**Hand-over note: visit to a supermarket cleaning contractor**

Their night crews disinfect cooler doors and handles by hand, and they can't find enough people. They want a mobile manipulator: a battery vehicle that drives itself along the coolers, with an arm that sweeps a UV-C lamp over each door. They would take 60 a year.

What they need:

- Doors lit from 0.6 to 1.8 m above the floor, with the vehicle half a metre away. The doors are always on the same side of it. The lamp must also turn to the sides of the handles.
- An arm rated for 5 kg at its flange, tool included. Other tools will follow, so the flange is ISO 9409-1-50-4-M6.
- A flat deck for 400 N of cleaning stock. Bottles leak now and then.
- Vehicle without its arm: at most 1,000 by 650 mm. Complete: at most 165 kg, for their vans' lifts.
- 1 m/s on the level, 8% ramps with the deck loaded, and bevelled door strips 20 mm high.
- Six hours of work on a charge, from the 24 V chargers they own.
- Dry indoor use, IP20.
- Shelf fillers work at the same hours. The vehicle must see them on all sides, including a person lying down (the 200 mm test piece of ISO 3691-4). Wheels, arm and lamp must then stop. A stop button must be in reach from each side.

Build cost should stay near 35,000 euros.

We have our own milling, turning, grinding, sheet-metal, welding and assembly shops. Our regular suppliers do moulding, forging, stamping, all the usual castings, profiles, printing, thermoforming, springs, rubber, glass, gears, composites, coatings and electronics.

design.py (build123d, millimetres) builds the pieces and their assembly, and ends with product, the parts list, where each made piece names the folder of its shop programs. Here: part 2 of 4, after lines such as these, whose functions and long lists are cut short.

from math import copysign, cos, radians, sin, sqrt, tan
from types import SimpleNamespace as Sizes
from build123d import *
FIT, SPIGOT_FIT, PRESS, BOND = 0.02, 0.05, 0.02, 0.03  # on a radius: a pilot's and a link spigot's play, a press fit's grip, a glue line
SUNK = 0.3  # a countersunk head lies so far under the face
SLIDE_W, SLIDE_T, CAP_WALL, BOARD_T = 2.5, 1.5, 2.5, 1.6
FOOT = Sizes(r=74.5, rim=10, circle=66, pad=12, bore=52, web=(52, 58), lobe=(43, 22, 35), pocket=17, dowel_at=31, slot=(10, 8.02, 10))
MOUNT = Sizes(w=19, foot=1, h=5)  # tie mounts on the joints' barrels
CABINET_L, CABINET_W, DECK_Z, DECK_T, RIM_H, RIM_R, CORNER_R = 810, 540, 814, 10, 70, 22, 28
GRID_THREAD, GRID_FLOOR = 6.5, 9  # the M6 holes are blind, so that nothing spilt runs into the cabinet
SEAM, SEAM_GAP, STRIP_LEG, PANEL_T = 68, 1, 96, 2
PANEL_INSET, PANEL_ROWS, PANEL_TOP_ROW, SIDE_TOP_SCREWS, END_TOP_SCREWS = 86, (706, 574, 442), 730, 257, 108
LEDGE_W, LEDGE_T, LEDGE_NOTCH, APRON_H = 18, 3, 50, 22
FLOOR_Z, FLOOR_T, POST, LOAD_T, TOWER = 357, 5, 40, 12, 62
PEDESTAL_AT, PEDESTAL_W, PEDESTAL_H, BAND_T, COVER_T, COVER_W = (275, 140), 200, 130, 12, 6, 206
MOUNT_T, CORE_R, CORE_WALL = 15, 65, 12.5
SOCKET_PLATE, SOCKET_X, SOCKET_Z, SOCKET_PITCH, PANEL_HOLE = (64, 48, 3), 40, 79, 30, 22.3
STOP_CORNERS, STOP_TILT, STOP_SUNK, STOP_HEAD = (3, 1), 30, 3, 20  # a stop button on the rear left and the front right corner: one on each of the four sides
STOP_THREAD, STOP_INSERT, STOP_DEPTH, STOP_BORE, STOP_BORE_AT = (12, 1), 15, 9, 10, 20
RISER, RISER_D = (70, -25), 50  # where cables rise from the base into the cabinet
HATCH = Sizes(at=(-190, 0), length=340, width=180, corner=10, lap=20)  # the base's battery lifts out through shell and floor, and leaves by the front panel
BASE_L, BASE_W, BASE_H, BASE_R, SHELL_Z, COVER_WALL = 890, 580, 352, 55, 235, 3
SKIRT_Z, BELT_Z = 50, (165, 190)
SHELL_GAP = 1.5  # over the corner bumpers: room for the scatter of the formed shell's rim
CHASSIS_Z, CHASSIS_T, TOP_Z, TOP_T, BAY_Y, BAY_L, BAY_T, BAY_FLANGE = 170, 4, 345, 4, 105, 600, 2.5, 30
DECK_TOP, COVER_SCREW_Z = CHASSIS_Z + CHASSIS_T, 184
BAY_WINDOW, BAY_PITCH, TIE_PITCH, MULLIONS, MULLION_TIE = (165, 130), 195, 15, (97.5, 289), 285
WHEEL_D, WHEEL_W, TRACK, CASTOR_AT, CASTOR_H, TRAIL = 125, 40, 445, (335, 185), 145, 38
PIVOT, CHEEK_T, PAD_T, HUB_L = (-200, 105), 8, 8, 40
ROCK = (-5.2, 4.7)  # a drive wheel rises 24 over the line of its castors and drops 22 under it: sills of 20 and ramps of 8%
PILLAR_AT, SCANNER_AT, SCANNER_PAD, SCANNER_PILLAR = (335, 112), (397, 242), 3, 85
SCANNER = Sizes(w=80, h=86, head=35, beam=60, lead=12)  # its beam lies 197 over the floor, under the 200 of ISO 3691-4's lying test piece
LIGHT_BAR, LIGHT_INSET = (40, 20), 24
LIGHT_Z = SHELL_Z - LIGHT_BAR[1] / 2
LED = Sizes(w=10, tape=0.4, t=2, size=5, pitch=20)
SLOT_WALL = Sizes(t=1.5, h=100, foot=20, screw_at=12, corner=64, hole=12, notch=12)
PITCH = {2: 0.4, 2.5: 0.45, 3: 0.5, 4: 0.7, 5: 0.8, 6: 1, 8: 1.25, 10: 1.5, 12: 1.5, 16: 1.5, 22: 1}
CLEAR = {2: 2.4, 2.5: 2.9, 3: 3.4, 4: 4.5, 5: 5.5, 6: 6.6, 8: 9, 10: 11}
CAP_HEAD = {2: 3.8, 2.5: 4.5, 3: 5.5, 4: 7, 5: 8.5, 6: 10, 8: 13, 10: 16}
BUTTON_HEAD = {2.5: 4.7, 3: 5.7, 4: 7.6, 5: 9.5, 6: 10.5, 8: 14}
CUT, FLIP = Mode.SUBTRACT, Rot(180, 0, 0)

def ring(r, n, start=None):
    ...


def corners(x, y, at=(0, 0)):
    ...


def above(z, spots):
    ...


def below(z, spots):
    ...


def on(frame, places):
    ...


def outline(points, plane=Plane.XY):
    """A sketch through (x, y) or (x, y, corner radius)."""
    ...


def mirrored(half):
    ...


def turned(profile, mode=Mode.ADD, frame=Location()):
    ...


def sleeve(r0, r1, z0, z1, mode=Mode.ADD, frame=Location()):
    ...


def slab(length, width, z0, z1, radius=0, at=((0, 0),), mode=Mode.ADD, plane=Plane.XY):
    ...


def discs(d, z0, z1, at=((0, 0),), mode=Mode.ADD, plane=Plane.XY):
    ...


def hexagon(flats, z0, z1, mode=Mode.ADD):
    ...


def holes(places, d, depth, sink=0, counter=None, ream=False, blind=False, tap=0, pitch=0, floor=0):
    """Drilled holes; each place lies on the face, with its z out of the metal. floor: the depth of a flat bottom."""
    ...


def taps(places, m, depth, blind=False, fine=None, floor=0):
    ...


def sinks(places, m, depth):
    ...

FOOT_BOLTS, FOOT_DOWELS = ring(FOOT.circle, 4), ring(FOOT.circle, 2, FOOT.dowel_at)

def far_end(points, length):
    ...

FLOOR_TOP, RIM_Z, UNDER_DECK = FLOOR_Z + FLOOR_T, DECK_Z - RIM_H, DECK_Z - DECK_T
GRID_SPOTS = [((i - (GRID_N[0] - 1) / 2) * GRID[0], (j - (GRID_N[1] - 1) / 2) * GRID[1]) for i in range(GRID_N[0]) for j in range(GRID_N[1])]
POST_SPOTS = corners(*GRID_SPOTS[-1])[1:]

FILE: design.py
TOWER_SPOTS, CORE_SCREWS = corners(TOWER, TOWER), ring(CORE_R - CORE_WALL / 2, 6, 0)
DROPS = [(0, -82), (-82, 0)]  # cable holes beside the pedestal's core
FAN_SPOTS, FAN_SCREWS = [(-115, 560), (-15, 560)], corners(35.75, 35.75)
OUTLET_RISE = 120  # the air leaves by two more grilles above the fans
# The four walls: x along the wall, y up, z outward
WALLS = [Rot(0, 0, turn) * Pos(0, -half / 2, 0) * Rot(90, 0, 0) for turn, half in ((0, CABINET_W), (90, CABINET_L), (180, CABINET_W), (270, CABINET_L))]
WALL_SIZES = [(CABINET_L, SIDE_TOP_SCREWS), (CABINET_W, END_TOP_SCREWS)] * 2


def shifted(spots, at):
    return [(x + at[0], y + at[1]) for x, y in spots]


def spots_of(places):
    return [(place.position.X, place.position.Y) for place in places]


def ledge_screws(length):
    reach = length / 2 - CORNER_R - LEDGE_NOTCH - 52
    return [Pos(x, UNDER_DECK - LEDGE_T, -CORNER_R - LEDGE_W / 2) * Rot(90, 0, 0) for x in (-reach, 0, reach)]


RAIL_SECTION = [(0, RIM_Z), (0, DECK_Z, RIM_R), (CORNER_R, DECK_Z), (CORNER_R, UNDER_DECK), (CORNER_R + LEDGE_W, UNDER_DECK),
                (CORNER_R + LEDGE_W, UNDER_DECK - LEDGE_T), (CORNER_R, UNDER_DECK - LEDGE_T), (CORNER_R, RIM_Z), (PANEL_T + 5, RIM_Z),
                (PANEL_T + 5, RIM_Z - APRON_H), (PANEL_T, RIM_Z - APRON_H), (PANEL_T, RIM_Z)]
RAIL_WALL = 2.5


def rail_hollow(inset=RAIL_WALL):
    return [(inset, RIM_Z + inset), (inset, DECK_Z - inset, RIM_R - inset), (CORNER_R - inset, DECK_Z - inset), (CORNER_R - inset, RIM_Z + inset)]


def rim_rail(length, screws):
    half = length / 2 - CORNER_R
    end = Plane(origin=(-half, 0, 0), x_dir=(0, 0, -1), z_dir=(1, 0, 0))
    with BuildPart() as part:
        extrude(outline(RAIL_SECTION, end), 2 * half)
        extrude(outline(rail_hollow(), end), 2 * half, mode=CUT)
        slab(2 * LEDGE_NOTCH, 10, -CORNER_R - LEDGE_W, -CORNER_R, at=[(x, UNDER_DECK) for x in (half, -half)], mode=CUT)
        slab(2 * (STRIP_LEG + 1 - CORNER_R), 2 * APRON_H, -10, 0, at=[(x, RIM_Z - APRON_H) for x in (half, -half)], mode=CUT)
        taps(above(-PANEL_T, [(screws, PANEL_TOP_ROW), (-screws, PANEL_TOP_ROW)]), 4, 5)
        holes([place * Pos(0, 0, -LEDGE_T) * FLIP for place in ledge_screws(length)], CLEAR[4], LEDGE_T)
    return part.part


def make_side_rail():
    return rim_rail(*WALL_SIZES[0])


def make_end_rail():
    return rim_rail(*WALL_SIZES[1])


def make_ball_corner():
    """The cabinet's corner is the origin; a peg goes into each rail."""
    with BuildPart() as part:
        side = Plane(origin=(0, CORNER_R, 0), x_dir=(1, 0, 0), z_dir=(0, -1, 0))
        revolve(outline([*RAIL_SECTION[:3], (CORNER_R, RIM_Z)], side), Axis((CORNER_R, CORNER_R, 0), (0, 0, 1)), 90)
        extrude(outline(rail_hollow(RAIL_WALL + 0.2), side), -15)
        extrude(outline(rail_hollow(RAIL_WALL + 3), side), -15, mode=CUT)
        diagonal = Plane(origin=(0, 0, 0), z_dir=(-1, 1, 0))
        split(bisect_by=diagonal)
        mirror(about=diagonal)
    return part.part


STOP_SEAT = Pos(CORNER_R, CORNER_R, DECK_Z - RIM_R) * Rot(0, 0, 225) * Pos(CORNER_R - RIM_R, 0, 0) * Rot(0, 90 - STOP_TILT, 0) * Pos(0, 0, RIM_R - STOP_SUNK)


def make_stop_corner():
    """A ball corner with a flat seat for a stop button's threaded insert, and a bore that leads its wires down into the cabinet."""
    corner, seat, room = make_ball_corner(), STOP_INSERT / 2 + 0.1, STOP_THREAD[0] / 2 - 0.5
    with BuildPart() as part:
        add(corner)
        sleeve(0, STOP_HEAD / 2 + 4, 0, STOP_SUNK + 1, CUT, STOP_SEAT)
        turned([(0, 1), (seat, 1), (seat, -STOP_DEPTH), (room, -STOP_DEPTH), (room, -STOP_DEPTH - 2.5), (0, -STOP_DEPTH - 2.5)], CUT, STOP_SEAT)
        discs(STOP_BORE, RIM_Z, DECK_Z - RIM_R + 7, [(STOP_BORE_AT, STOP_BORE_AT)], CUT)
    return part.part


STRIP_HALF = [(SEAM, 0), (SEAM, PANEL_T), (STRIP_LEG, PANEL_T), (STRIP_LEG, PANEL_T + 5), (SEAM, PANEL_T + 5), (SEAM - 3, 12), (SEAM - 13, 12), (SEAM - 16, 3)]
STRIP_SECTION = [(0, 0, CORNER_R), *STRIP_HALF, (3, 3, CORNER_R - 3), *[(y, x) for x, y in reversed(STRIP_HALF)]]
STRIP_PORTS = [(SEAM - 8, 7), (7, SEAM - 8)]
CORNERS = [Pos(x, y, 0) * Rot(0, 0, 180 + 90 * k) for k, (x, y) in enumerate(corners(CABINET_L / 2, CABINET_W / 2))]


def make_corner_strip():
    with BuildPart() as part:
        extrude(outline(STRIP_SECTION, Plane.XY.offset(FLOOR_TOP)), RIM_Z - SEAM_GAP - FLOOR_TOP)
        taps([Pos(PANEL_INSET, PANEL_T, z) * Rot(90, 0, 0) for z in PANEL_ROWS], 4, 5)
        taps([Pos(PANEL_T, PANEL_INSET, z) * Rot(0, -90, 0) for z in PANEL_ROWS], 4, 5)
        taps(below(FLOOR_TOP, STRIP_PORTS), 5, 13, blind=True)
    return part.part


def panel_screws(length, top):
    return [(side * x, z) for side in (1, -1) for x, z in [(top, PANEL_TOP_ROW), *[(length / 2 - PANEL_INSET, z) for z in PANEL_ROWS]]]


def panel(length, top, fans=()):
    with BuildPart() as part:
        slab(length - 2 * (SEAM + SEAM_GAP), RIM_Z - FLOOR_TOP - SEAM_GAP, -PANEL_T, 0, 1, [(0, (RIM_Z + FLOOR_TOP) / 2)])
        discs(CLEAR[4], -PANEL_T, 0, panel_screws(length, top), CUT)
        for spot in fans:
            discs(CLEAR[4], -PANEL_T, 0, shifted(FAN_SCREWS, spot), CUT)
        for x, z in [*fans, *shifted(fans, (0, OUTLET_RISE))]:
            for row, width in zip(range(-3, 4), (44, 62, 72, 74, 72, 62, 44)):
                slab(width, 5, -PANEL_T, 0, 2, [(x, z + 9 * row)], CUT)
    return part.part


def make_side_panel():
    return panel(*WALL_SIZES[0])


def make_front_panel():
    return panel(*WALL_SIZES[1])


def make_fan_panel():
    return panel(*WALL_SIZES[1], FAN_SPOTS)


def make_deck():
    free = [(x, y) for x, y in GRID_SPOTS if (x, y) not in POST_SPOTS and max(abs(x - PEDESTAL_AT[0]), abs(y - PEDESTAL_AT[1])) > PEDESTAL_W / 2]
    with BuildPart() as part:
        slab(CABINET_L - 2 * CORNER_R - 0.4, CABINET_W - 2 * CORNER_R - 0.4, 0, DECK_T, 1)
        discs(44, 0, DECK_T, [PEDESTAL_AT], CUT)
        discs(28, 0, DECK_T, shifted(DROPS, PEDESTAL_AT), CUT)
        holes(above(DECK_T, shifted(CORE_SCREWS, PEDESTAL_AT)), CLEAR[6], DECK_T)
        taps(above(DECK_T, free), 6, GRID_THREAD, blind=True, floor=GRID_FLOOR)
        sinks(above(DECK_T, POST_SPOTS), 8, DECK_T)
        for wall, (length, _) in zip(WALLS, WALL_SIZES):
            taps(below(0, spots_of(on(wall, ledge_screws(length)))), 4, 6, blind=True)
    return part.part


def make_load_plate():
    with BuildPart() as part:
        slab(2 * TOWER + POST, 2 * TOWER + POST, 0, LOAD_T, 4)
        discs(44, 0, LOAD_T, mode=CUT)
        discs(30, 0, LOAD_T, DROPS, CUT)
        holes(above(LOAD_T, CORE_SCREWS), CLEAR[6], LOAD_T)
        sinks(above(LOAD_T, TOWER_SPOTS), 8, LOAD_T)
    return part.part


def quarter_turns(points):
    turn = lambda p, k: turn((-p[1], p[0], *p[2:]), k - 1) if k else p
    return [turn(p, k) for k in range(4) for p in points]


SLOT_SIDE = [(20, -4), (16, -4), (16, -10), (13, -10), (7.5, -4.5)]
POST_SECTION = quarter_turns([*SLOT_SIDE, *[(x, -y) for x, y in reversed(SLOT_SIDE)], (20, 20, 4)])  # 40 x 40 slot 8 profile
POST_L = UNDER_DECK - FLOOR_TOP


def post(length):
    with BuildPart() as part:
        extrude(outline(POST_SECTION), length)
        discs(8 - PITCH[8], 0, length, mode=CUT)
        taps([FLIP, Pos(0, 0, length)], 8, 20)
    return part.part


def make_deck_post():
    return post(POST_L)


def make_tower_post():
    return post(POST_L - LOAD_T)


HATCH_SCREWS = corners((HATCH.length + HATCH.lap) / 2, 65, HATCH.at)


def make_cabinet_floor():
    with BuildPart() as part:
        slab(CABINET_L, CABINET_W, 0, FLOOR_T, CORNER_R)
        slab(HATCH.length, HATCH.width, 0, FLOOR_T, HATCH.corner, [HATCH.at], CUT)
        taps(above(FLOOR_T, HATCH_SCREWS), 4, FLOOR_T)
        discs(CLEAR[10], 0, FLOOR_T, corners(*PILLAR_AT), CUT)
        discs(RISER_D, 0, FLOOR_T, [RISER], CUT)
        discs(CLEAR[8], 0, FLOOR_T, POST_SPOTS + shifted(TOWER_SPOTS, PEDESTAL_AT), CUT)
        discs(CLEAR[5], 0, FLOOR_T, [spot for corner in CORNERS for spot in spots_of(on(corner, above(0, STRIP_PORTS)))], CUT)
        tap_for_electrics(CABINET, FLOOR_T)
    return part.part


def make_battery_hatch():
    with BuildPart() as part:
        slab(HATCH.length + 2 * HATCH.lap, HATCH.width - 2, 0, FLOOR_T, HATCH.corner, [HATCH.at])
        discs(CLEAR[4], 0, FLOOR_T, HATCH_SCREWS, CUT)
        slab(90, 25, 0, FLOOR_T, 12, shifted([(0, 62)], HATCH.at), CUT)  # hand hole
        tap_for_electrics(TRAY, FLOOR_T)
    return part.part


# ==== Pedestal: its middle on the deck is the origin
MOUNT_Z, MOUNT_W = PEDESTAL_H - MOUNT_T, PEDESTAL_W - 2 * PANEL_T
CORE_PROFILE = [(CORE_R - CORE_WALL, 0, 0.5), (CORE_R, 0, 0.5), (CORE_R, MOUNT_Z, 0.5), (CORE_R - CORE_WALL, MOUNT_Z, 0.5)]
COVER_SCREWS, CORE_COUNTERBORE = corners(85, 85), (11, 7)
FACES = [Rot(0, 0, 90 * k) * Pos(0, -PEDESTAL_W / 2, 0) * Rot(90, 0, 0) for k in range(4)]
SHROUD_SCREWS = [face * Pos(x, MOUNT_Z + MOUNT_T / 2, 0) for face in FACES[1:3] for x in (-70, 70)]
PLATE_PLACES = [FACES[0] * Pos(x, SOCKET_Z, 0) for x in (-SOCKET_X, SOCKET_X)]
PLATE_HOLES = [(-SOCKET_PITCH / 2, 0), (SOCKET_PITCH / 2, 0)]


def make_pedestal_core():
    with BuildPart() as part:
        turned(CORE_PROFILE)
        taps(below(0, CORE_SCREWS) + above(MOUNT_Z, CORE_SCREWS), 6, 15, blind=True)
    return part.part


def make_arm_plate():
    """Takes the arm's foot: four M8 on a circle of 132, and two dowels of 8."""
    with BuildPart() as part:
        slab(MOUNT_W, MOUNT_W, MOUNT_Z, PEDESTAL_H, 4)
        discs(80, MOUNT_Z, PEDESTAL_H, mode=CUT)
        holes(above(PEDESTAL_H, CORE_SCREWS), CLEAR[6], MOUNT_T, counter=CORE_COUNTERBORE)
        holes(above(PEDESTAL_H, DROPS[1:]), 14, MOUNT_T)
        holes(above(PEDESTAL_H, FOOT_DOWELS), 8, MOUNT_T, ream=True)
        taps(above(PEDESTAL_H, FOOT_BOLTS), 8, MOUNT_T)
        taps(above(PEDESTAL_H, COVER_SCREWS), 4, MOUNT_T)
        taps([place * Pos(0, 0, -PANEL_T) for place in SHROUD_SCREWS], 4, 8, blind=True)
    return part.part


def shroud(turn, openings, screws):
    """Two faces of the pedestal, bent from one sheet; the other shroud's edges butt against it."""
    a, b = PEDESTAL_W / 2, MOUNT_W / 2
    section = [(-a, -a), (a, -a, 2 * PANEL_T), (a, b - 0.3), (b, b - 0.3), (b, -b, PANEL_T), (-a, -b)]
    with BuildPart() as part:
        extrude(outline(section, Plane(Rot(0, 0, turn)).offset(0.3)), PEDESTAL_H - 0.5)
        for d, places in ((PANEL_HOLE, openings), (CLEAR[4], screws)):
            for place in places:
                discs(d, -PANEL_T, 0, mode=CUT, plane=Plane(place))
    return part.part


def make_socket_shroud():
    return shroud(0, [plate * Pos(*spot) for plate in PLATE_PLACES for spot in PLATE_HOLES], SHROUD_SCREWS[:2])


def make_plain_shroud():
    return shroud(180, [], SHROUD_SCREWS[2:])


def make_socket_plate():
    length, width, thick = SOCKET_PLATE
    with BuildPart() as part:
        slab(length, width, 0, thick, 6)
        discs(PANEL_HOLE, 0, thick, PLATE_HOLES, CUT)
    return part.part


CARRIER = Sizes(w=184, r=47, wall=2.5, gap=3, lip=0.9, lead_at=23)  # gap: to the light band


def make_led_carrier():
    """A hoop for the LED strip, held down by the cover; its lip centres it in the light band, and the strip's lead passes through its notch."""
    c = CARRIER
    with BuildPart() as part:
        slab(c.w, c.w, 0, BAND_T, c.r)
        slab(*[c.w + 2 * (c.gap - 0.3)] * 2, 0, c.lip, c.r + c.gap - 0.3)
        slab(*[c.w - 2 * c.wall] * 2, 0, BAND_T, c.r - c.wall, mode=CUT)
        slab(10, 14, 2, BAND_T, at=[(-c.w / 2, c.lead_at)], mode=CUT)
    return part.part


def make_light_band():
    with BuildPart() as part:
        slab(COVER_W, COVER_W, 0, BAND_T, 6)
        slab(*[CARRIER.w + 2 * CARRIER.gap] * 2, 0, BAND_T, CARRIER.r + CARRIER.gap, mode=CUT)
        holes(above(BAND_T, COVER_SCREWS), 5, BAND_T)
    return part.part


def make_pedestal_cover():
    with BuildPart() as part:
        slab(COVER_W, COVER_W, 0, COVER_T, 6)
        discs(2 * FOOT.r + 1, 0, COVER_T, mode=CUT)
        sinks(above(COVER_T, COVER_SCREWS), 4, COVER_T)
    return part.part


# ==== Base
# Its four sides: x along the side, y up, z outward
SIDES = [Rot(0, 0, turn) * Pos(0, -half / 2, 0) * Rot(90, 0, 0) for turn, half in ((0, BASE_W), (90, BASE_L), (180, BASE_W), (270, BASE_L))]
HALF_TURNS = [Rot(0, 0, 0), Rot(0, 0, 180)]
NOSE_W = 330
SKIRT_SCREWS = [*on(SIDES[0], above(0, [(x, COVER_SCREW_Z) for x in (-300, 0, 300)])), SIDES[1] * Pos(-188, COVER_SCREW_Z), SIDES[3] * Pos(188, COVER_SCREW_Z)]
NOSE_SCREWS = [(-140, COVER_SCREW_Z), (140, COVER_SCREW_Z)]
SONAR_SPOTS, NOSE_SPOTS = [(-180, 115), (180, 115)], [(-22, 112), (22, 112)]
CAMERA_SCREWS = [(0, -41), (0, 41)]
CASTOR_PLATE, CASTOR_BOLTS, PAD_BOLTS, MOTOR_BOLTS = (80, 100), corners(30, 40), [(0, 24), (0, -24)], corners(35, 38, (0, 90))
BAY_SCREWS, CLINCH_HOLE = [(x, BAY_Y + 20) for x in (-270, -80, 80, 270)], 5.4
HANGER_Y, HANGER_T, HANGER_BOLTS = CASTOR_AT[1] - HUB_L / 2 - 12.2, 20, (PIVOT[0] - 20, PIVOT[0] + 20)
BUFFERS = (40, -360)  # over the cheek's corner and over the castor
BUMPER_AT, BUMPER_SCREWS = (BASE_L / 2 - BASE_R, BASE_R - BASE_W / 2), [(28, -8), (8, -28)]
SCANNER_PLACE, SCANNER_BOLTS = Pos(*SCANNER_AT, 0) * Rot(0, 0, 45), corners(16, 26, (-16, 0))
SHELL_SCREWS = corners(200, 255)
CHASSIS_WINDOWS = [(40, 0, 50, 150), (-385, 0, 60, 110), (385, 0, 60, 110), (-230, 0, 170, 120)]
SIDE_BAR = Sizes(length=708, place=Pos(35, LIGHT_INSET - BASE_W / 2, SHELL_Z), screws=[(-280, 0), (0, 0), (280, 0)])
END_BAR = Sizes(length=398, place=Pos(BASE_L / 2 - LIGHT_INSET, -35, SHELL_Z) * Rot(0, 0, 90), screws=[(-140, 0), (140, 0)])
# x along the wall, y inward from its outer face, z up from the chassis plate
SIDE_WALL = Sizes(half=SCANNER_AT[0] - SLOT_WALL.corner, place=Pos(0, -SCANNER_AT[1], DECK_TOP), screws=(-280, 0, 280), strip=600)
END_WALL = Sizes(half=SCANNER_AT[1] - SLOT_WALL.corner, place=Pos(SCANNER_AT[0], 0, DECK_TOP) * Rot(0, 0, 90), screws=(-120, 120), strip=300)


def both_ways(spots):
    return [*spots, *[(-x, -y) for x, y in spots]]


def wall_screws(wall):
    return [(x, -SLOT_WALL.screw_at) for x in wall.screws]


def strip_pads(wall):
    """From the middle of an LED strip to the solder pads at either end."""
    return wall.strip / 2 - 4


def make_chassis_plate():
    t, bend, height = CHASSIS_T, CHASSIS_T, BELT_Z[1] - CHASSIS_Z
    edge = COVER_WALL + t + bend
    with BuildPart() as part:
        slab(BASE_L - 2 * edge - 2, BASE_W - 2 * edge - 2, 0, t, BASE_R - edge)
        for plane, span, length in ((Plane.XZ, BASE_L, 410), (Plane.YZ, BASE_W, 660)):
            out = span / 2 - COVER_WALL
            extrude(outline(mirrored([(out, 0, bend + t), (out, height), (out - t, height), (out - t, t, bend)]), plane), length / 2, both=True)
        for x, y, length, width in CHASSIS_WINDOWS:
            slab(length, width, 0, t, 15, [(x, y)], CUT)
        slab(100, 100, 0, t, SCANNER.head + 1, both_ways(shifted([(49 - SCANNER.head,) * 2], SCANNER_AT)), CUT)
        discs(CLEAR[10], 0, t, corners(*PILLAR_AT), CUT)
        discs(CLEAR[4], 0, t, both_ways(BAY_SCREWS), CUT)
        for side in (1, -1):
            discs(CLEAR[8], 0, t, shifted(PAD_BOLTS, (CASTOR_AT[0], side * CASTOR_AT[1])) + [(x, side * HANGER_Y) for x in HANGER_BOLTS], CUT)
        taps(above(t, both_ways(shifted(BUMPER_SCREWS, BUMPER_AT))), 4, t)
        for wall in (SIDE_WALL, END_WALL):
            taps(above(t, both_ways(spots_of(on(wall.place, above(0, wall_screws(wall)))))), 4, t)
        covers = SKIRT_SCREWS + on(SIDES[1], above(0, NOSE_SCREWS))
        taps([Pos(0, 0, -CHASSIS_Z) * turn * place * Pos(0, 0, -COVER_WALL) for turn in HALF_TURNS for place in covers], 4, t)
        tap_for_electrics(BASE, t)
    return part.part


def make_bay_wall():
    t, height = BAY_T, TOP_Z - DECK_TOP
    section = [(BAY_FLANGE, 0), (0, 0, 2 * t), (0, height, 2 * t), (BAY_FLANGE, height), (BAY_FLANGE, height - t), (t, height - t, t), (t, t, t), (BAY_FLANGE, t)]
    spots, windows = shifted(BAY_SCREWS, (0, -BAY_Y)), [(k * BAY_PITCH, height / 2) for k in (-1, 0, 1)]
    tie_slots = [spot for x in MULLIONS for spot in corners(x, 4, (0, MULLION_TIE - DECK_TOP))]
    with BuildPart() as part:
        extrude(outline(section, Plane.YZ), BAY_L / 2, both=True)
        slab(*BAY_WINDOW, -t, 0, 20, windows, CUT, Plane.XZ)
        slab(5, 3, -t, 0, 1, tie_slots, CUT, Plane.XZ)
        holes(below(0, spots) + above(height, spots), CLINCH_HOLE, t)
    return part.part


def add_wall_angle(wall, half):
    """A slot wall's face with its foot, and the holes for screws and for the strip's leads."""
    t, h, foot = SLOT_WALL.t, SLOT_WALL.h, SLOT_WALL.foot
    extrude(outline([(-foot, 0), (t, 0, 2 * t), (t, h), (0, h), (0, t, t), (-foot, t)], Plane.YZ), half, both=True)
    discs(CLEAR[4], 0, t, wall_screws(wall), CUT)
    discs(SLOT_WALL.hole, -t, 0, [(side * strip_pads(wall), LIGHT_Z - DECK_TOP) for side in (1, -1)], CUT, Plane.XZ)


def make_side_slot_wall():
    with BuildPart() as part:
        add_wall_angle(SIDE_WALL, SIDE_WALL.half - SLOT_WALL.t)
    return part.part


def make_end_slot_wall():
    """Its wings meet the side walls; the scanner's lead drops into the notch in one of them."""
    w, x, slant = SLOT_WALL, END_WALL.half, SLOT_WALL.t / sqrt(2)
    plan = [(x, 0, 2 * w.t), (x + w.corner, w.corner), (x + w.corner - slant, w.corner + slant), (x - w.t * tan(radians(22.5)), w.t, w.t)]
    wing, lead = Pos(x + w.corner / 2, w.corner / 2, w.h) * Rot(0, 0, 45) * Rot(90, 0, 0), TOP_Z - SCANNER_PAD - SCANNER_PILLAR - SCANNER.lead
    with BuildPart() as part:
        extrude(outline(mirrored(plan)), w.h)
        slab(2 * (x - 14), 10, 0, 3 * w.t, mode=CUT)  # leaves a relief at each end of the foot
        add_wall_angle(END_WALL, x - 16)
        slab(w.notch, 2 * (DECK_TOP + w.h - lead) + w.notch, -5, 5, 4, mode=CUT, plane=Plane(wing))
    return part.part


def make_top_plate():
    with BuildPart() as part:
        slab(BASE_L - 34, BASE_W - 34, 0, TOP_T, BASE_R - 17)
        slab(370, 184, 0, TOP_T, 10, [(-200, 0)], CUT)  # the battery lifts out here
        slab(280, 180, 0, TOP_T, 25, [(155, 0)], CUT)
        slab(280, 90, 0, TOP_T, 25, corners(155, 195), CUT)
        slab(70, 160, 0, TOP_T, 25, [(365, 0)], CUT)
        discs(24.4, 0, TOP_T, corners(*PILLAR_AT), CUT)
        sinks(above(TOP_T, both_ways(BAY_SCREWS + spots_of(on(SCANNER_PLACE, above(0, SCANNER_BOLTS))))), 4, TOP_T)
        bars = [spot for bar in (SIDE_BAR, END_BAR) for spot in spots_of(on(bar.place, above(0, bar.screws)))]
        taps(above(TOP_T, SHELL_SCREWS + both_ways(bars)), 4, TOP_T)
    return part.part


BASE_POST_PROFILE = [(0, 0), (15, 0, 0.5), (15, TOP_Z - DECK_TOP), (12, TOP_Z - DECK_TOP), (12, FLOOR_Z - DECK_TOP, 1), (0, FLOOR_Z - DECK_TOP)]


def make_base_post():
    with BuildPart() as part:
        turned(BASE_POST_PROFILE)
        taps([FLIP, Pos(0, 0, FLOOR_Z - DECK_TOP)], 10, 24, blind=True)
    return part.part


def shell_body(wall=0, past=0):
    lean = tan(radians(3))
    with BuildPart() as body:
        for z in (SHELL_Z - past, BASE_H - wall):
            inset = wall + (z - SHELL_Z) * lean
            with BuildSketch(Plane.XY.offset(z)):
                RectangleRounded(BASE_L - 2 * inset, BASE_W - 2 * inset, BASE_R - inset)
        loft(ruled=True)
        fillet(body.edges().group_by(Axis.Z)[-1], 12 - wall)
    return body.part


def make_top_shell():
    with BuildPart() as part:
        add(shell_body())
        add(shell_body(COVER_WALL, 1), mode=CUT)
        slab(HATCH.length, HATCH.width, BASE_H - COVER_WALL, BASE_H, HATCH.corner, [HATCH.at], CUT)
        holes(above(BASE_H, corners(*PILLAR_AT)), 25, COVER_WALL)
        holes(above(BASE_H, [RISER]), RISER_D, COVER_WALL)
        holes(above(BASE_H, SHELL_SCREWS), 5, COVER_WALL)
    return part.part


def make_side_cover():
    t, x, y, end = COVER_WALL, BASE_L / 2, -BASE_W / 2, -NOSE_W / 2 - 0.5
    skirt = [(330, BELT_Z[1]), (330, BELT_Z[0]), (245, BELT_Z[0], 60), (230, SKIRT_Z, 15), (70, SKIRT_Z, 10), (50, SKIRT_Z + 18, 20)]
    with BuildPart() as part:
        plan = mirrored([(x, y, BASE_R), (x, end), (x - t, end), (x - t, y + t, BASE_R - t)])
        extrude(outline(plan, Plane.XY.offset(BELT_Z[0])), BELT_Z[1] - BELT_Z[0])
        extrude(outline(mirrored(skirt), Plane(SIDES[0])), -t)
        discs(PANEL_HOLE, -t, 0, SONAR_SPOTS, CUT, Plane(SIDES[0]))
        for place in SKIRT_SCREWS:
            discs(5, -t, 0, mode=CUT, plane=Plane(place))
    return part.part


def nose_body(wall=0):
    """Narrows downward, between the castors."""
    top = CHASSIS_Z - 1 - wall
    half = [(NOSE_W / 2 - wall, top), (NOSE_W / 2 - wall, 158 + wall), (118 - wall, 158 + wall, 35 + wall), (104 - wall, SKIRT_Z + wall, 18 - wall)]
    with BuildPart() as body:
        extrude(outline(mirrored(half), Plane.XY.offset(-wall)), -26)
    return body.part


def nose(openings):
    with BuildPart() as part:
        add(nose_body())
        add(nose_body(COVER_WALL), mode=CUT)
        slab(NOSE_W, BELT_Z[1] - BELT_Z[0], -COVER_WALL, 0, at=[(0, sum(BELT_Z) / 2)])
        slab(176, 104, -7, 0, 13, [(0, 112)])
        slab(170, 98, -4, 0, 10, [(0, 112)], CUT)
        slab(4, 60, -7, 0, 1.5, [(side * x, 112) for side in (1, -1) for x in (56, 64, 72)], CUT)
        discs(CLEAR[4], -COVER_WALL, 0, NOSE_SCREWS, CUT)
        openings()
    return part.part


def make_nose_cover():
    def camera_windows():
        slab(18, 70, -7, 0, 6, NOSE_SPOTS, CUT)
        discs(CLEAR[3], -7, 0, [spot for at in NOSE_SPOTS for spot in shifted(CAMERA_SCREWS, at)], CUT)
    return nose(camera_windows)


def make_tail_cover():
    return nose(lambda: discs(PANEL_HOLE + 0.2, -7, 0, NOSE_SPOTS, CUT))


def make_corner_bumper():
    """It closes the corner between the light bars, and its apron laps over the side cover's belt."""
    ledge, apron, top = BELT_Z[1] + 0.5, BASE_R + 0.3, SHELL_Z - SHELL_GAP
    with BuildPart() as part:
        section = [(0, DECK_TOP), (43, DECK_TOP), (43, ledge), (apron, ledge), (apron, BELT_Z[0]), (apron + 2, BELT_Z[0]), (apron + 2, ledge + 4, 1.5),
                   (BASE_R, ledge + 4), (BASE_R, top), (BASE_R - 4, top), (BASE_R - 4, ledge + 4), (39, ledge + 4), (39, DECK_TOP + 4), (0, DECK_TOP + 4)]
        revolve(outline(section, Plane.XZ), -Axis.Z, 90)
        discs(CLEAR[4], DECK_TOP, DECK_TOP + 4, BUMPER_SCREWS, CUT)
    return part.part


def light_bar(bar):
    width, height = LIGHT_BAR
    with BuildPart() as part:
        slab(bar.length, width, -height, 0)
        holes(above(0, bar.screws), 5, height)
    return part.part


def make_side_light_bar():
    return light_bar(SIDE_BAR)


def make_end_light_bar():
    return light_bar(END_BAR)


def make_scanner_pad():
    with BuildPart() as part:
        slab(50, 70, 0, SCANNER_PAD, 8, [(-16, 0)])
        discs(CLEAR[4], 0, SCANNER_PAD, SCANNER_BOLTS, CUT)
    return part.part


def make_castor_pad():
    """The shallow hole clears the tip of the safety controller's screw."""
    height, (x, y, _) = CHASSIS_Z - CASTOR_H, BASE.units["Safety controller"]
    with BuildPart() as part:
        slab(*CASTOR_PLATE, 0, height)
        taps(above(height, CASTOR_BOLTS + PAD_BOLTS), 8, height)
        holes(above(height, shifted(unit_holes(UNITS["Safety controller"])[:1], (x - CASTOR_AT[0], y + CASTOR_AT[1]))), 6, 3, blind=True)
    return part.part


def make_rocker_cheek():
    """Drawn as seen from the side; the corner over the wheel meets a buffer."""
    edge = [(50, 40, 10), (50, CASTOR_H, 3), (-290, CASTOR_H), (-290, 130, 5), (PIVOT[0] - 34, 130, 6), (PIVOT[0] - 26, 76, 20), (-50, 40, 20)]
    with BuildPart() as part:
        extrude(outline(edge), CHEEK_T)
        discs(30, 0, CHEEK_T, [(0, WHEEL_D / 2)], CUT)
        discs(36.3, 0, CHEEK_T, [PIVOT], CUT)
        discs(CLEAR[6], 0, CHEEK_T, MOTOR_BOLTS, CUT)
        discs(40, 0, CHEEK_T, [(0, 110), (-72, 100)], CUT)
    return part.part


def make_rocker_pad():
    with BuildPart() as part:
        half = [(PIVOT[0] + 40, 19, 5), (PIVOT[0] - 40, 19, 10), (PIVOT[0] - 72, 52, 20), (-375, 52, 10)]
        extrude(outline(half + far_end(half, 0)), PAD_T)
        taps(above(PAD_T, shifted(CASTOR_BOLTS, (-CASTOR_AT[0], 0))), 8, PAD_T)
    return part.part


def rocker_hub_profile(stock=0):
    half = [(12 - stock, -HUB_L / 2, 0.7 + stock), (18, -HUB_L / 2, 1)]
    return half + far_end(half, 0)


def make_rocker_hub():
    with BuildPart() as part:
        turned(rocker_hub_profile())
    return part.part


SHAFT_D, SHAFT_END = 19.96, CASTOR_AT[1] + HUB_L / 2 + 2.2


def make_cross_shaft():
    with BuildPart() as part:
        sleeve(0, SHAFT_D / 2, -SHAFT_END, SHAFT_END)
        taps([Pos(0, 0, SHAFT_END), FLIP * Pos(0, 0, SHAFT_END)], 8, 18, blind=True)
    return part.part


def make_shaft_hanger():
    top = CHASSIS_Z - PIVOT[1]
    with BuildPart() as part:
        extrude(outline(mirrored([(20, -22, 10), (32, top)]), Plane.XY.offset(-HANGER_T / 2)), HANGER_T)
        holes([Pos(0, 0, HANGER_T / 2)], 20, HANGER_T, ream=True)
        taps([Pos(x - PIVOT[0], top, 0) * Rot(-90, 0, 0) for x in HANGER_BOLTS], 8, 19, blind=True)
        taps([Pos(0, -22, 0) * Rot(90, 0, 0)], 6, 13)
    return part.part


TYRE_SEAT = 50.045  # knurled
HUB_PROFILE = [(8.5, -30, 0.5), (17, -30, 0.5), (17, -WHEEL_W / 2), (TYRE_SEAT, -WHEEL_W / 2, 1), (TYRE_SEAT, WHEEL_W / 2, 1),
               (44, WHEEL_W / 2), (40, 2), (8.5, 2)]
KEYWAY = (5, 10.8)  # DIN 6885 for a 17 shaft


def make_wheel_hub():
    with BuildPart() as part:
        turned(HUB_PROFILE)
        slab(KEYWAY[1], KEYWAY[0], -30, 2, at=[(KEYWAY[1] / 2, 0)], mode=CUT)
    return part.part


# ==== Base and cabinet: bought units
def tyre():
    with BuildPart() as part:
        revolve(outline([(50, -WHEEL_W / 2), (WHEEL_D / 2, -WHEEL_W / 2, 5), (WHEEL_D / 2, WHEEL_W / 2, 5), (50, WHEEL_W / 2)], Plane.XZ), Axis.Z)
    return part.part


def gearmotor():
    """As seen from the side; its face is z = 0."""
    with BuildPart() as part:
        slab(90, 100, -48, 0, 10, [(0, 90)])
        discs(80, -130, -48, [(0, 98)])
        discs(70, -165, -130, [(0, 98)])
        discs(29.7, 0, 3, [(0, WHEEL_D / 2)])
        turned([(0, 3), (11.03, 3), (11.03, -19.95), (15, -19.95), (15, -30.05), (0, -30.05)], CUT, Pos(0, WHEEL_D / 2, 0))
        taps(above(0, MOTOR_BOLTS), 6, 14, blind=True)
    return part.part


WHEEL_OUT = TRACK / 2 - CASTOR_AT[1] + CHEEK_T / 2  # from the gearmotor's face to the middle of the wheel


def gearmotor_shaft():
    with BuildPart() as part:
        turned([(0, -30), (14.5, -30), (14.5, -20), (11, -20), (11, WHEEL_OUT - 30), (8.49, WHEEL_OUT - 30), (8.49, WHEEL_OUT + 1.5, 0.5), (0, WHEEL_OUT + 1.5)])
        slab(5, 4.97, WHEEL_OUT - 27, WHEEL_OUT - 2, at=[(8, 0)])
        taps([Pos(0, 0, WHEEL_OUT + 1.5)], 8, 16, blind=True)
    return part.part


def castor_plate():
    with BuildPart() as part:
        slab(*CASTOR_PLATE, -5, 0, 10)
        turned([(0, -5), (15, -5), (15, -11), (22, -11), (22, -15), (0, -15)])
        discs(CLEAR[8], -5, 0, CASTOR_BOLTS, CUT)
    return part.part


def castor_fork():
    axle = WHEEL_D / 2 - CASTOR_H
    with BuildPart() as part:
        sleeve(0, 33, -18, -5.05)
        extrude(outline([(-30, -18), (30, -18), (TRAIL + 26, axle - 18, 14), (TRAIL - 20, axle - 18, 14)], Plane.XZ), 8, both=True)
        turned([(0, -5), (15.03, -5), (15.03, -10.95), (22.2, -10.95), (22.2, -15.2), (0, -15.2)], CUT)
        discs(12.06, -8, 8, [(TRAIL, axle)], CUT, Plane.XZ)
    return part.part


def castor_wheel():
    half = [(6, 8.1), (14, 8.1), (16, 10), (WHEEL_D / 2, 10, 4), (WHEEL_D / 2, 32, 4), (48, 32), (45, 28), (18, 28), (16, 32), (0, 32)]
    with BuildPart() as part:
        revolve(outline(half + far_end(half, 0), Plane.XZ), Axis.Z)
    return part.part


def scanner():
    """Hangs head down from z = 0."""
    r, head, end, window = SCANNER.w / 2, SCANNER.head, -SCANNER.h, 12 - SCANNER.beam
    with BuildPart() as part:
        turned([(0, end), (head, end, 3), (head, end + 8), (head - 6, window), (r, window + 3), (r, 0), (0, 0)])
        slab(r + 2, SCANNER.w, window + 6, 0, 5, [(-r / 2 - 1, 0)])
        taps(above(0, SCANNER_BOLTS), 4, 8, blind=True)
    return part.part


def camera():
    with BuildPart() as part:
        slab(25, 90, -25, 0, 8)
        taps(above(0, CAMERA_SCREWS), 3, 6, blind=True)
    return part.part


def fan():
    with BuildPart() as part:
        slab(80, 80, -25, 0, 5)
        sleeve(17, 38, -25, -3, CUT)
        with BuildSketch(Plane.XY.offset(-22)):
            with PolarLocations(26, 7):
                Rectangle(22, 2, rotation=25)
        extrude(amount=17)
        with BuildSketch():
            with PolarLocations(27.5, 8):
                Circle(9.5)
        extrude(amount=-3, mode=CUT)
        taps(above(0, FAN_SCREWS), 4, 8, blind=True)
    return part.part


def panel_fitting(head, depth):
    """For a 22 mm panel hole: head is its outline in front of the panel."""
    with BuildPart() as part:
        turned([(0, -depth), (9.5, -depth), (9.5, -14), (11, -14), (11, 0), *head])
    return part.part


BEZEL = [(13.5, 0), (13.5, 3, 1), (9, 3), (9, 4), (0, 4)]
CAPPED = [(13.5, 0), (13.5, 3), (12, 3), (12, 9, 1.5), (0, 9)]


def stop_insert():
    with BuildPart() as part:
        turned([(0, -STOP_DEPTH), (STOP_INSERT / 2, -STOP_DEPTH, 0.5), (STOP_INSERT / 2, 0), (0, 0)])
        taps([Pos()], STOP_THREAD[0], STOP_DEPTH, fine=STOP_THREAD[1])
    return part.part


def stop_button():
    r, head = STOP_THREAD[0] / 2, STOP_HEAD / 2
    with BuildPart() as part:
        revolve(outline([(0, -STOP_DEPTH), (r - 1, -STOP_DEPTH), (r - 1, 1 - STOP_DEPTH), (r, 1 - STOP_DEPTH), (r, 0), (8, 0), (8, 6),
                         (head, 6), (head, 13, 5), (3, 15, 8), (0, 15)], Plane.XZ), Axis.Z)
    return part.part

def led_strip(length):
    """Its adhesive back is z = 0; it shines along z."""
    with BuildPart() as part:
        slab(length, LED.w, 0, LED.tape)
        with BuildSketch():
            with GridLocations(LED.pitch, 0, length // LED.pitch, 1):
                Rectangle(LED.size, LED.size)
        extrude(amount=LED.t)
    return part.part


def led_ring():
    """Stuck round the carrier; it shines outward."""
    with BuildPart() as part:
        with BuildSketch() as tape:
            RectangleRounded(*[CARRIER.w + 2 * LED.tape] * 2, CARRIER.r + LED.tape)
        extrude(amount=LED.w / 2, both=True)
        rim = tape.sketch.wire()
        count = round(rim.length / LED.pitch)
        with BuildSketch():
            with Locations(*[Plane(rim @ (k / count), rim % (k / count)).location for k in range(count)]):
                Rectangle(LED.size, 2 * (LED.t - LED.tape))
        extrude(amount=LED.size / 2, both=True)
        slab(CARRIER.w, CARRIER.w, -LED.w, LED.w, CARRIER.r, mode=CUT)
    return part.part


def wall_bush():
    r = SLOT_WALL.hole / 2
    with BuildPart() as part:
        turned([(r - 1, -SLOT_WALL.t), (r - BOND, -SLOT_WALL.t, 0.3), (r - BOND, 0), (r + 1.5, 0), (r + 1.5, 1.5), (r - 1, 1.5, 0.7)])
    return part.part


def riser_bush():
    r = RISER_D / 2 - 0.1
    with BuildPart() as part:
        turned([(r - 2, -8, 1), (r, -8, 0.5), (r, 0), (r + 3, 0), (r + 3, 2), (r - 2, 2, 1)])
    return part.part


def tie_mount():
    with BuildPart() as part:
        slab(19, 19, 0, 1.5, 2)
        slab(9, 7, 0, 4, 1)
        slab(4, 7, 1.5, 3, mode=CUT)
    return part.part


def barrel_mount(r):
    """A four-way tie mount whose thin foot lies on a barrel of that radius; x runs along the barrel."""
    with BuildPart() as part:
        slab(MOUNT.w, MOUNT.w, -MOUNT.h, MOUNT.h, 3)
        discs(2 * (r + MOUNT.foot), -MOUNT.w, MOUNT.w, [(0, -r)], Mode.INTERSECT, Plane.YZ)
        slab(10, 10, 0, MOUNT.h, 2)
        discs(2 * r, -MOUNT.w, MOUNT.w, [(0, -r)], CUT, Plane.YZ)
        for slot in ((4, 10), (10, 4)):
            slab(*slot, MOUNT.foot + 0.5, MOUNT.h - 1.5, mode=CUT)
    return part.part


def edge_clip():
    with BuildPart() as part:
        slab(9, 7, -7, 4, 1)
        slab(4, 7, 1.5, 3, mode=CUT)
        slab(BAY_T - 0.04, 7, -7, 0, mode=CUT)
    return part.part


def clinch_nut():
    with BuildPart() as part:
        turned([(0, -0.9), (CLINCH_HOLE / 2, -0.9), (CLINCH_HOLE / 2, 0), (3.95, 0), (3.95, 2), (0, 2)])
        discs(4, -0.9, 2, mode=CUT)
    return part.part


def lock_nut(m, flats):
    with BuildPart() as part:
        hexagon(flats, 0, 4)
        taps([Pos(0, 0, 4)], m, 4)
    return part.part


def gland(m, bore, nut, height):
    with BuildPart() as part:
        turned([(bore / 2, -8), (m / 2, -8), (m / 2, 5.5), (nut / 2, 5.5), (nut / 2, height - 5.5), (nut / 2 - 2.7, height), (bore / 2, height)])
        hexagon(m + 3, 0, 3.5)
        discs(bore, 0, 3.5, mode=CUT)
    return part.part


def pillar(m, length):
    """A hexagon spacer with a stud below and a thread on top."""
    with BuildPart() as part:
        hexagon({2.5: 4.5, 3: 5.5, 4: 7}[m], 0, length)
        discs(m, -5 if m == 3 else -4, 0)
        taps([Pos(0, 0, length)], m, 7, blind=True)
    return part.part


def dowel(d, length):
    with BuildPart() as part:
        turned([(0, 0), (d / 2, 0, d / 10), (d / 2, length, d / 10), (0, length)])
    return part.part


def screw(head, m, length):
    tip = [(0, -length), (m / 2, -length, 0.1 * m)]
    with BuildPart() as part:
        if head == "Cap":
            turned([*tip, (m / 2, 0), (CAP_HEAD[m] / 2, 0), (CAP_HEAD[m] / 2, m, 0.1 * m), (0, m)])
            hexagon(0.8 * m, 0.45 * m, m, CUT)
        elif head == "Button":
            r = BUTTON_HEAD[m] / 2
            turned([*tip, (m / 2, 0), (r, 0), (r, 0.08 * m), (0.78 * r, 0.35 * m), (0.41 * r, 0.55 * m), (0, 0.55 * m)])
            hexagon(0.6 * m, 0.2 * m, m, CUT)
        else:
            turned([*tip, (m / 2, -0.62 * m), (1.12 * m if head == "Sunk" else m / 2, 0), (0, 0)])
            hexagon(0.55 * m, -0.44 * m, 0, CUT)
    return part.part


def rocker_bush():
    with BuildPart() as part:
        turned([(10.005, -14), (12 + PRESS, -14, 0.4), (12 + PRESS, 0), (15, 0), (15, 2), (10.005, 2)])
    return part.part


# ==== Electrical units. A port is its plug and its place on the lid
FUSED = {f"out {k + 1}": ("pluggable 5.08 2", -50 + 20 * k, 25) for k in range(6)}
UNITS = {
    "Battery": Sizes(size=(300, 165, 120), m=4, grams=8000, finish="black plastic", ports={"dc": ("SB50", 110, 0)},
                     sold="lithium NMC battery pack 24 V 40 Ah with carrying handle, protection, thermistor and 50 A fuse"),
    "Fuse module": Sizes(size=(130, 85, 32), m=4, grams=300, finish="dark grey plastic",
                         ports={"battery": ("XT90", -48, -20), "link": ("XT60", -16, -20), "heavy": ("XT90", 16, -20), "charge": ("XT60", 48, -20),
                                "switch": ("pluggable 3.81 2", -32, 2), "follower": ("pluggable 3.81 2", 40, 2), **FUSED},
                         sold="fused distribution module 24 V 50 A with main relay; electronic fuses, reset by the main switch: heavy 40 A, link 20 A, charge 15 A, others 3 A"),
    "Link charger": Sizes(size=(100, 60, 35), m=4, grams=300, finish="aluminium", ports={"in": ("XT60", -30, 0), "out": ("XT60", 30, 0)},
                          sold="buck-boost battery-to-battery charger 24 V 6 A, current-limited, one-way, common minus; charges to 29.4 volts, rests under 25.5 at its input"),
    "Contactor": Sizes(size=(60, 50, 50), m=4, grams=300, finish="black plastic", sold="safety contactor 24 V 40 A, two poles, with mirror contact, precharge and coil diode",
                       ports={"in": ("XT90", -15, 12), "out": ("XT90", 15, 12), "coil": ("pluggable 3.81 4", 0, -14)}),
    "Wheel controller": Sizes(size=(140, 100, 28), m=4, grams=450, finish="black paint",
                              sold="two-channel brushless motor controller 24 V 2 x 30 A with separate logic supply, brake outputs, encoder inputs and repeaters, and two-channel safe torque off",
                              ports={"dc": ("XT90", 55, -30), "logic": ("pluggable 5.08 2", 25, -34), "left": ("MR60", -15, 25), "right": ("MR60", 20, 25), "usb": ("USB-B", 55, 2),
                                     "left signals": ("Micro-Fit 2x6", -30, -5), "right signals": ("Micro-Fit 2x6", 5, -5), "safety": ("Micro-Fit 2x4", 55, 34)}),
    "Stabiliser": Sizes(size=(60, 50, 22), m=4, grams=130, finish="aluminium", sold="buck-boost DC-DC converter 24 V 60 W, input 18 to 36 volts",
                        ports={"in": ("pluggable 5.08 2", 0, -13), "out": ("pluggable 5.08 2", 0, 13)}),
    "Lamp relay": Sizes(size=(90, 45, 30), m=4, grams=160, finish="yellow plastic", sold="two-channel safety relay 24 V, force-guided contacts 6 A, with feedback contact",
                        ports={"in": ("pluggable 5.08 2", -30, 0), "control": ("pluggable 3.81 5", 0, 0), "out": ("pluggable 5.08 2", 30, 0)}),
    "Computer": Sizes(size=(150, 100, 45), m=4, grams=900, finish="black paint", sold="fanless computer 24 V 25 W",
                      ports={"dc": ("pluggable 5.08 2", 60, 30), "lan": ("RJ45", 60, -25), **{f"usb {k + 1}": ("USB-A", -55 + 28 * k, 30) for k in range(4)}}),
    "Router": Sizes(size=(90, 70, 26), m=4, grams=220, finish="grey plastic", sold="dual-band wireless router and switch 24 V 5 W",
                    ports={"dc": ("pluggable 5.08 2", 30, -20), **{f"lan {k + 1}": ("RJ45", -30 + 20 * k, 18) for k in range(4)}}),
    "Safety controller": Sizes(size=(130, 95, 50), m=4, grams=500, finish="yellow plastic", sold="safety controller 24 V 6 W with sensor inputs, and speed monitor with encoder supply",
                               ports={"dc": ("pluggable 5.08 2", -50, 32), "coil": ("pluggable 3.81 4", 50, 32), "link": ("Micro-Fit 2x6", -20, 32),
                                      "lights": ("pluggable 3.81 5", 15, 32), "scan 1": ("pluggable 3.81 6", 48, -32), "scan 2": ("pluggable 3.81 6", -48, -32),
                                      "lan": ("RJ45", 0, -32), "wheels": ("Micro-Fit 2x4", 50, 0), "left": ("Micro-Fit 2x3", -22, -32), "right": ("Micro-Fit 2x3", 22, -32),
                                      **{f"sonar {k + 1}": ("JST XH 3", x, 0) for k, x in enumerate((-50, 0, 25, -25))}}),
    "Arm controller": Sizes(size=(451, 168, 150), m=4, grams=4300, finish="zinc steel", sold="arm control box, DC 48 V 600 W, with computer, safety board that caps flange and elbow speed, brake chopper with resistor and 120 ohm bus termination",
                            ports={"dc": ("XT60", 200, -40), "arm": ("M23", 150, 30), "lan": ("RJ45", -60, 60), "link": ("Micro-Fit 2x6", 60, 60),
                                   "lights": ("pluggable 3.81 5", 20, 60), "stop 1": ("pluggable 3.81 4", 200, 60), "stop 2": ("pluggable 3.81 4", 100, 60),
                                   "start": ("pluggable 3.81 4", 200, 20), "lamp": ("pluggable 3.81 5", 100, 20)}),
    "Converter": Sizes(size=(215, 115, 50), m=4, grams=1200, finish="aluminium", sold="DC-DC converter 24 V to 48 V 600 W",
                       ports={"in": ("XT90", 85, 25), "out": ("XT60", -60, 25)}),
}
# What stands where on the chassis plate, the cabinet's floor and the battery hatch: x, y, turn. In the base all stands inside the slot walls.
BASE = Sizes(z=DECK_TOP, screw=6, board=(-170, 202), units={
    "Battery": (*HATCH.at, 0), "Fuse module": (160, 20, 180), "Contactor": (290, 20, 90), "Wheel controller": (0, 188, 0),
    "Computer": (-80, -188, 0), "Router": (-243, -200, 0), "Safety controller": (245, -190, 0), "Stabiliser": (-275, 190, 0)})
CABINET = Sizes(z=FLOOR_TOP, screw=8, board=(130, 200), units={
    "Battery": (-140, 180, 0), "Fuse module": (140, 65, 90), "Converter": (255, -120, 90), "Arm controller": (-75, -175, 0),
    "Stabiliser": (275, 205, 90), "Lamp relay": (265, 125, 0), "Link charger": (60, 85, 90)})
TRAY = Sizes(z=FLOOR_TOP + FLOOR_T, screw=8, board=None, units={"Computer": (-245, -10, 0), "Router": (-85, -10, 0)})
HANDLE = (110, 32, 10, 24)  # on the battery: the opening for a hand, and the bar. Handle, plug and screws all lie under the hatch.
LIGHT_BOARD, LIGHT_BOARD_HOLES, LIGHT_BOARD_RISE = (100, 70), corners(45, 30), 12
LIGHT_SOCKETS = {"J1": (-30, -26), "J2": (-8, -27), **{f"J{3 + k}": (-27 + 18 * k, 27) for k in range(4)}, "J7": (30, -26), "J8": (41, -8), "J9": (41, 8)}


def unit_holes(u):
    x, y = u.size[0] / 2 + u.m + 2, u.size[1] / 2 - 12
    return corners(x, y) if u.grams > 1000 else [(x, 0), (-x, 0)]


def port_place(u, name):
    plug, x, y = u.ports[name]
    return Pos(x, y, u.size[2]) * Rot(0, 0, 90 * (plug == "SB50"))


def electric_unit(name):
    u = UNITS[name]
    length, width, height = u.size
    with BuildPart() as part:
        slab(length, width, 0, height, 4)
        chamfer(part.edges().group_by(Axis.Z)[-1], 1.5)
        slab(length + 4 * u.m + 8, width - 8, 0, 2, 3)
        discs(CLEAR[u.m], 0, 2, unit_holes(u), CUT)
        for port, (plug, *_) in u.ports.items():
            slab(*{"SB50": (38, 18), "M23": (28, 28)}.get(plug, (18, 14)), 0, 3, 2, plane=Plane(port_place(u, port)))
        if name == "Battery":
            span, rise, thick, wide = HANDLE
            bail = [(span / 2 + thick, height + rise + thick, 16), (span / 2 + thick, height), (span / 2, height), (span / 2, height + rise, 8)]
            extrude(outline(mirrored(bail), Plane.XZ), wide / 2, both=True)
    return part.part


def tap_for_electrics(shelf, thick):
    for name, (x, y, turn) in shelf.units.items():
        taps(on(Pos(x, y, thick) * Rot(0, 0, turn), above(0, unit_holes(UNITS[name]))), UNITS[name].m, thick)
    if shelf.board:
        taps(above(thick, shifted(LIGHT_BOARD_HOLES, shelf.board)), 3, thick)


def make_light_board():
    with BuildPart() as part:
        slab(*LIGHT_BOARD, 0, BOARD_T, 3)
        discs(3.2, 0, BOARD_T, LIGHT_BOARD_HOLES, CUT)
    return part.part


# ==== Where each copy goes, on which body, and in which order
PLACES, BODIES, SCREWS, TAPPED = {}, {"chassis": []}, {}, {}
JOINS, JOINTS, STOPS, COUPLES, DRIVES, WHEELS, ORDER = [], [], [], [], [], [], []


def point(frame, *at):
    return [round(v, 3) for v in (frame * Pos(*at)).position] if at else [round(v, 3) for v in frame.position]


def way(frame, *along):
    return [round(v, 6) for v in (frame * Pos(*(along or (0, 0, 1)))).position - frame.position]


def lay(piece, place, body="chassis"):
    PLACES.setdefault(piece, []).append(place)
    name = f"{piece}-{len(PLACES[piece])}"
    BODIES.setdefault(body, []).append(name)
    return name


def step(steps, names, direction, travel):
    steps.append({"put": names, "from": direction, "travel": travel} if steps else {"put": names})


def put(steps, piece, place, body="chassis", side=(0, 0, 1), travel=150, join=None):
    """One copy, which comes from that side of its own frame."""
    name = lay(piece, place, body)
    step(steps, [name], way(place, *side), travel)
    if join:
        JOINS.append([name, *join])
    return name


def put_all(steps, piece, places, body="chassis", travel=40):
    """Copies that each come along their own z; those that come the same way share a step."""
    ways = {}
    for place in places:
        ways.setdefault(tuple(v + 0 for v in way(place)), []).append(lay(piece, place, body))
    for direction, names in ways.items():
        step(steps, names, list(direction), travel)


def fasten(steps, head, m, length, places, body="chassis"):
    piece = f"{head} screw M{m}x{length}"
    SCREWS[piece] = (head, m, length)
    put_all(steps, piece, [place * Pos(0, 0, -SUNK * (head == "Sunk")) for place in places], body, length + 2)


def fasten_sideways(steps, head, m, length, place, moves, body="chassis"):
    """A screw that is brought to its hole round a corner."""
    fasten(steps, head, m, length, [place], body)
    steps[-1] = {"put": steps[-1]["put"], "path": [way(place, 0, 0, length + 2), *moves]}


def put_group(steps, name, own, direction, travel):
    steps.append({"group": name, "steps": own})
    steps.append({"put": ["@" + name], "from": direction, "travel": travel})


def hinge(name, parent, child, frame, **more):
    JOINTS.append({"name": name, "type": "hinge", "on": parent, "moves": child, "at": point(frame), "axis": way(frame), **more})


def fit_in_panel(steps, piece, place, thick):
    name = put(steps, piece, place, travel=60)
    put(steps, "Panel nut", place * Pos(0, 0, -thick) * FLIP * Rot(0, 0, 30), travel=40)
    return name


DOWN, UPWARD, FROM_BELOW = (0, 0, -1), [0, 0, 1], [0, 0, -1]
ACROSS = Rot(-90, 0, 0)  # z along +y


def add_castor(steps, name, x, y, carrier):
    frame = Pos(x, y, CASTOR_H)
    axle = frame * Pos(TRAIL, 0, WHEEL_D / 2 - CASTOR_H) * ACROSS
    parts = [lay("Castor plate", frame, carrier), lay("Castor fork", frame, name + " fork"), lay("Castor wheel", axle, name + " wheel")]
    step(steps, parts, FROM_BELOW, 100)
    fasten(steps, "Cap", 8, 16 if carrier == "chassis" else 12, on(frame, below(-5, CASTOR_BOLTS)), carrier)
    hinge(name + " swivel", carrier, name + " fork", frame * Pos(0, 0, -10))
    hinge(name + " roll", name + " fork", name + " wheel", axle)
    WHEELS.append([name + " roll", parts[2]])


def add_rocker(steps, hand, side):
    body, wheel, y, own = hand + " rocker", hand + " wheel", side * CASTOR_AT[1], []
    outward = Rot(-90 * side, 0, 0)
    pivot = Pos(PIVOT[0], y, PIVOT[1]) * outward
    buffers = [put(steps, "Rocker buffer", Pos(x, y, CHASSIS_Z - 3), side=DOWN, join=("Chassis plate-1", "glue")) for x in BUFFERS]
    cheek = put(own, "Rocker cheek", Pos(0, y + CHEEK_T / 2, 0) * Rot(90, 0, 0), body)
    pad = put(own, "Rocker pad", Pos(0, y, CASTOR_H), body, join=(cheek, "weld"))  # MAG fillets
    hub = put(own, "Rocker hub", pivot, body, join=(cheek, "weld"))
    for turn in (Location(), FLIP):
        put(own, "Rocker bush", pivot * turn * Pos(0, 0, HUB_L / 2), body, join=(hub, "press"))
    face = Pos(0, y - side * CHEEK_T / 2, 0) * Rot(0, 0, 90 + 90 * side) * Rot(90, 0, 0)
    axle = face * Pos(0, WHEEL_D / 2, WHEEL_OUT)
    motor = [lay("Gearmotor", face, body), lay("Gearmotor shaft", face * Pos(0, WHEEL_D / 2, 0), wheel)]
    step(own, motor, way(face, *DOWN), 100)
    fasten(own, "Cap", 6, 20, on(face, above(CHEEK_T, MOTOR_BOLTS)), body)
    rim = []
    centre = put(rim, "Wheel hub", axle, wheel)
    WHEELS.append([wheel, put(rim, "Tyre", axle, wheel, join=(centre, "press"))])
    put_group(own, wheel, rim, way(axle), 60)
    put(own, "End washer", axle * Pos(0, 0, 2), wheel)
    fasten(own, "Cap", 8, 16, [axle * Pos(0, 0, 4)], wheel)
    JOINS.append([*own[-1]["put"], motor[1], "glue"])  # thread locker
    put_group(steps, body, own, way(pivot), 250)
    end = Pos(PIVOT[0], side * SHAFT_END, PIVOT[1]) * outward
    put(steps, "End washer", end)
    fasten(steps, "Cap", 8, 16, [end * Pos(0, 0, 2)])
    hinge(body, "chassis", body, Pos(PIVOT[0], y, PIVOT[1]) * ACROSS, range=list(ROCK), holds_by="load")
    STOPS.extend({"joint": body, "at": angle, "between": [piece, buffer]} for angle, piece, buffer in zip(ROCK, (cheek, pad), buffers))
    hinge(wheel, body, wheel, Pos(axle.position) * ACROSS)
    DRIVES.append({"joint": wheel, "by": motor, "rated": 9, "peak": 27, "speed": 1010, "brake": True})
    add_castor(steps, f"front {hand} castor", -CASTOR_AT[0], y, body)


def add_electrics(steps, shelf):
    shelf.copies = {}
    for name, (x, y, turn) in shelf.units.items():
        u, place = UNITS[name], Pos(x, y, shelf.z) * Rot(0, 0, turn)
        shelf.copies[name] = put(steps, name, place, travel=500)
        fasten(steps, "Cap", u.m, shelf.screw, on(place, above(2, unit_holes(u))))
    if shelf.board:
        board = Pos(*shelf.board, shelf.z + LIGHT_BOARD_RISE)
        put_all(steps, "Pillar M3x12", on(board, above(-LIGHT_BOARD_RISE, LIGHT_BOARD_HOLES)))
        shelf.copies["Light board"] = put(steps, "Light board", board)
        fasten(steps, "Button", 3, 6, on(board, above(BOARD_T, LIGHT_BOARD_HOLES)))


def add_slot_walls(steps):
    """Each strip is turned so that its leads lie at the end from which they run to the light board."""
    for name, wall, ends in (("Side", SIDE_WALL, (180, 0)), ("End", END_WALL, (0, 180))):
        for turn, lead_end in zip(HALF_TURNS, ends):
            own, place = [], turn * wall.place
            strip = place * Pos(0, 0, LIGHT_Z - DECK_TOP) * Rot(90, 0, lead_end)
            sheet = put(own, name + " slot wall", place)
            put(own, "Wall bush", strip * Pos(strip_pads(wall), 0, -SLOT_WALL.t) * FLIP, travel=10, join=(sheet, "glue"))
            put(own, name + " LED strip", strip, travel=10, join=(sheet, "glue"))
            put_group(steps, sheet.lower(), own, UPWARD, 200)
            fasten(steps, "Button", 4, 6, on(place, above(SLOT_WALL.t, wall_screws(wall))))
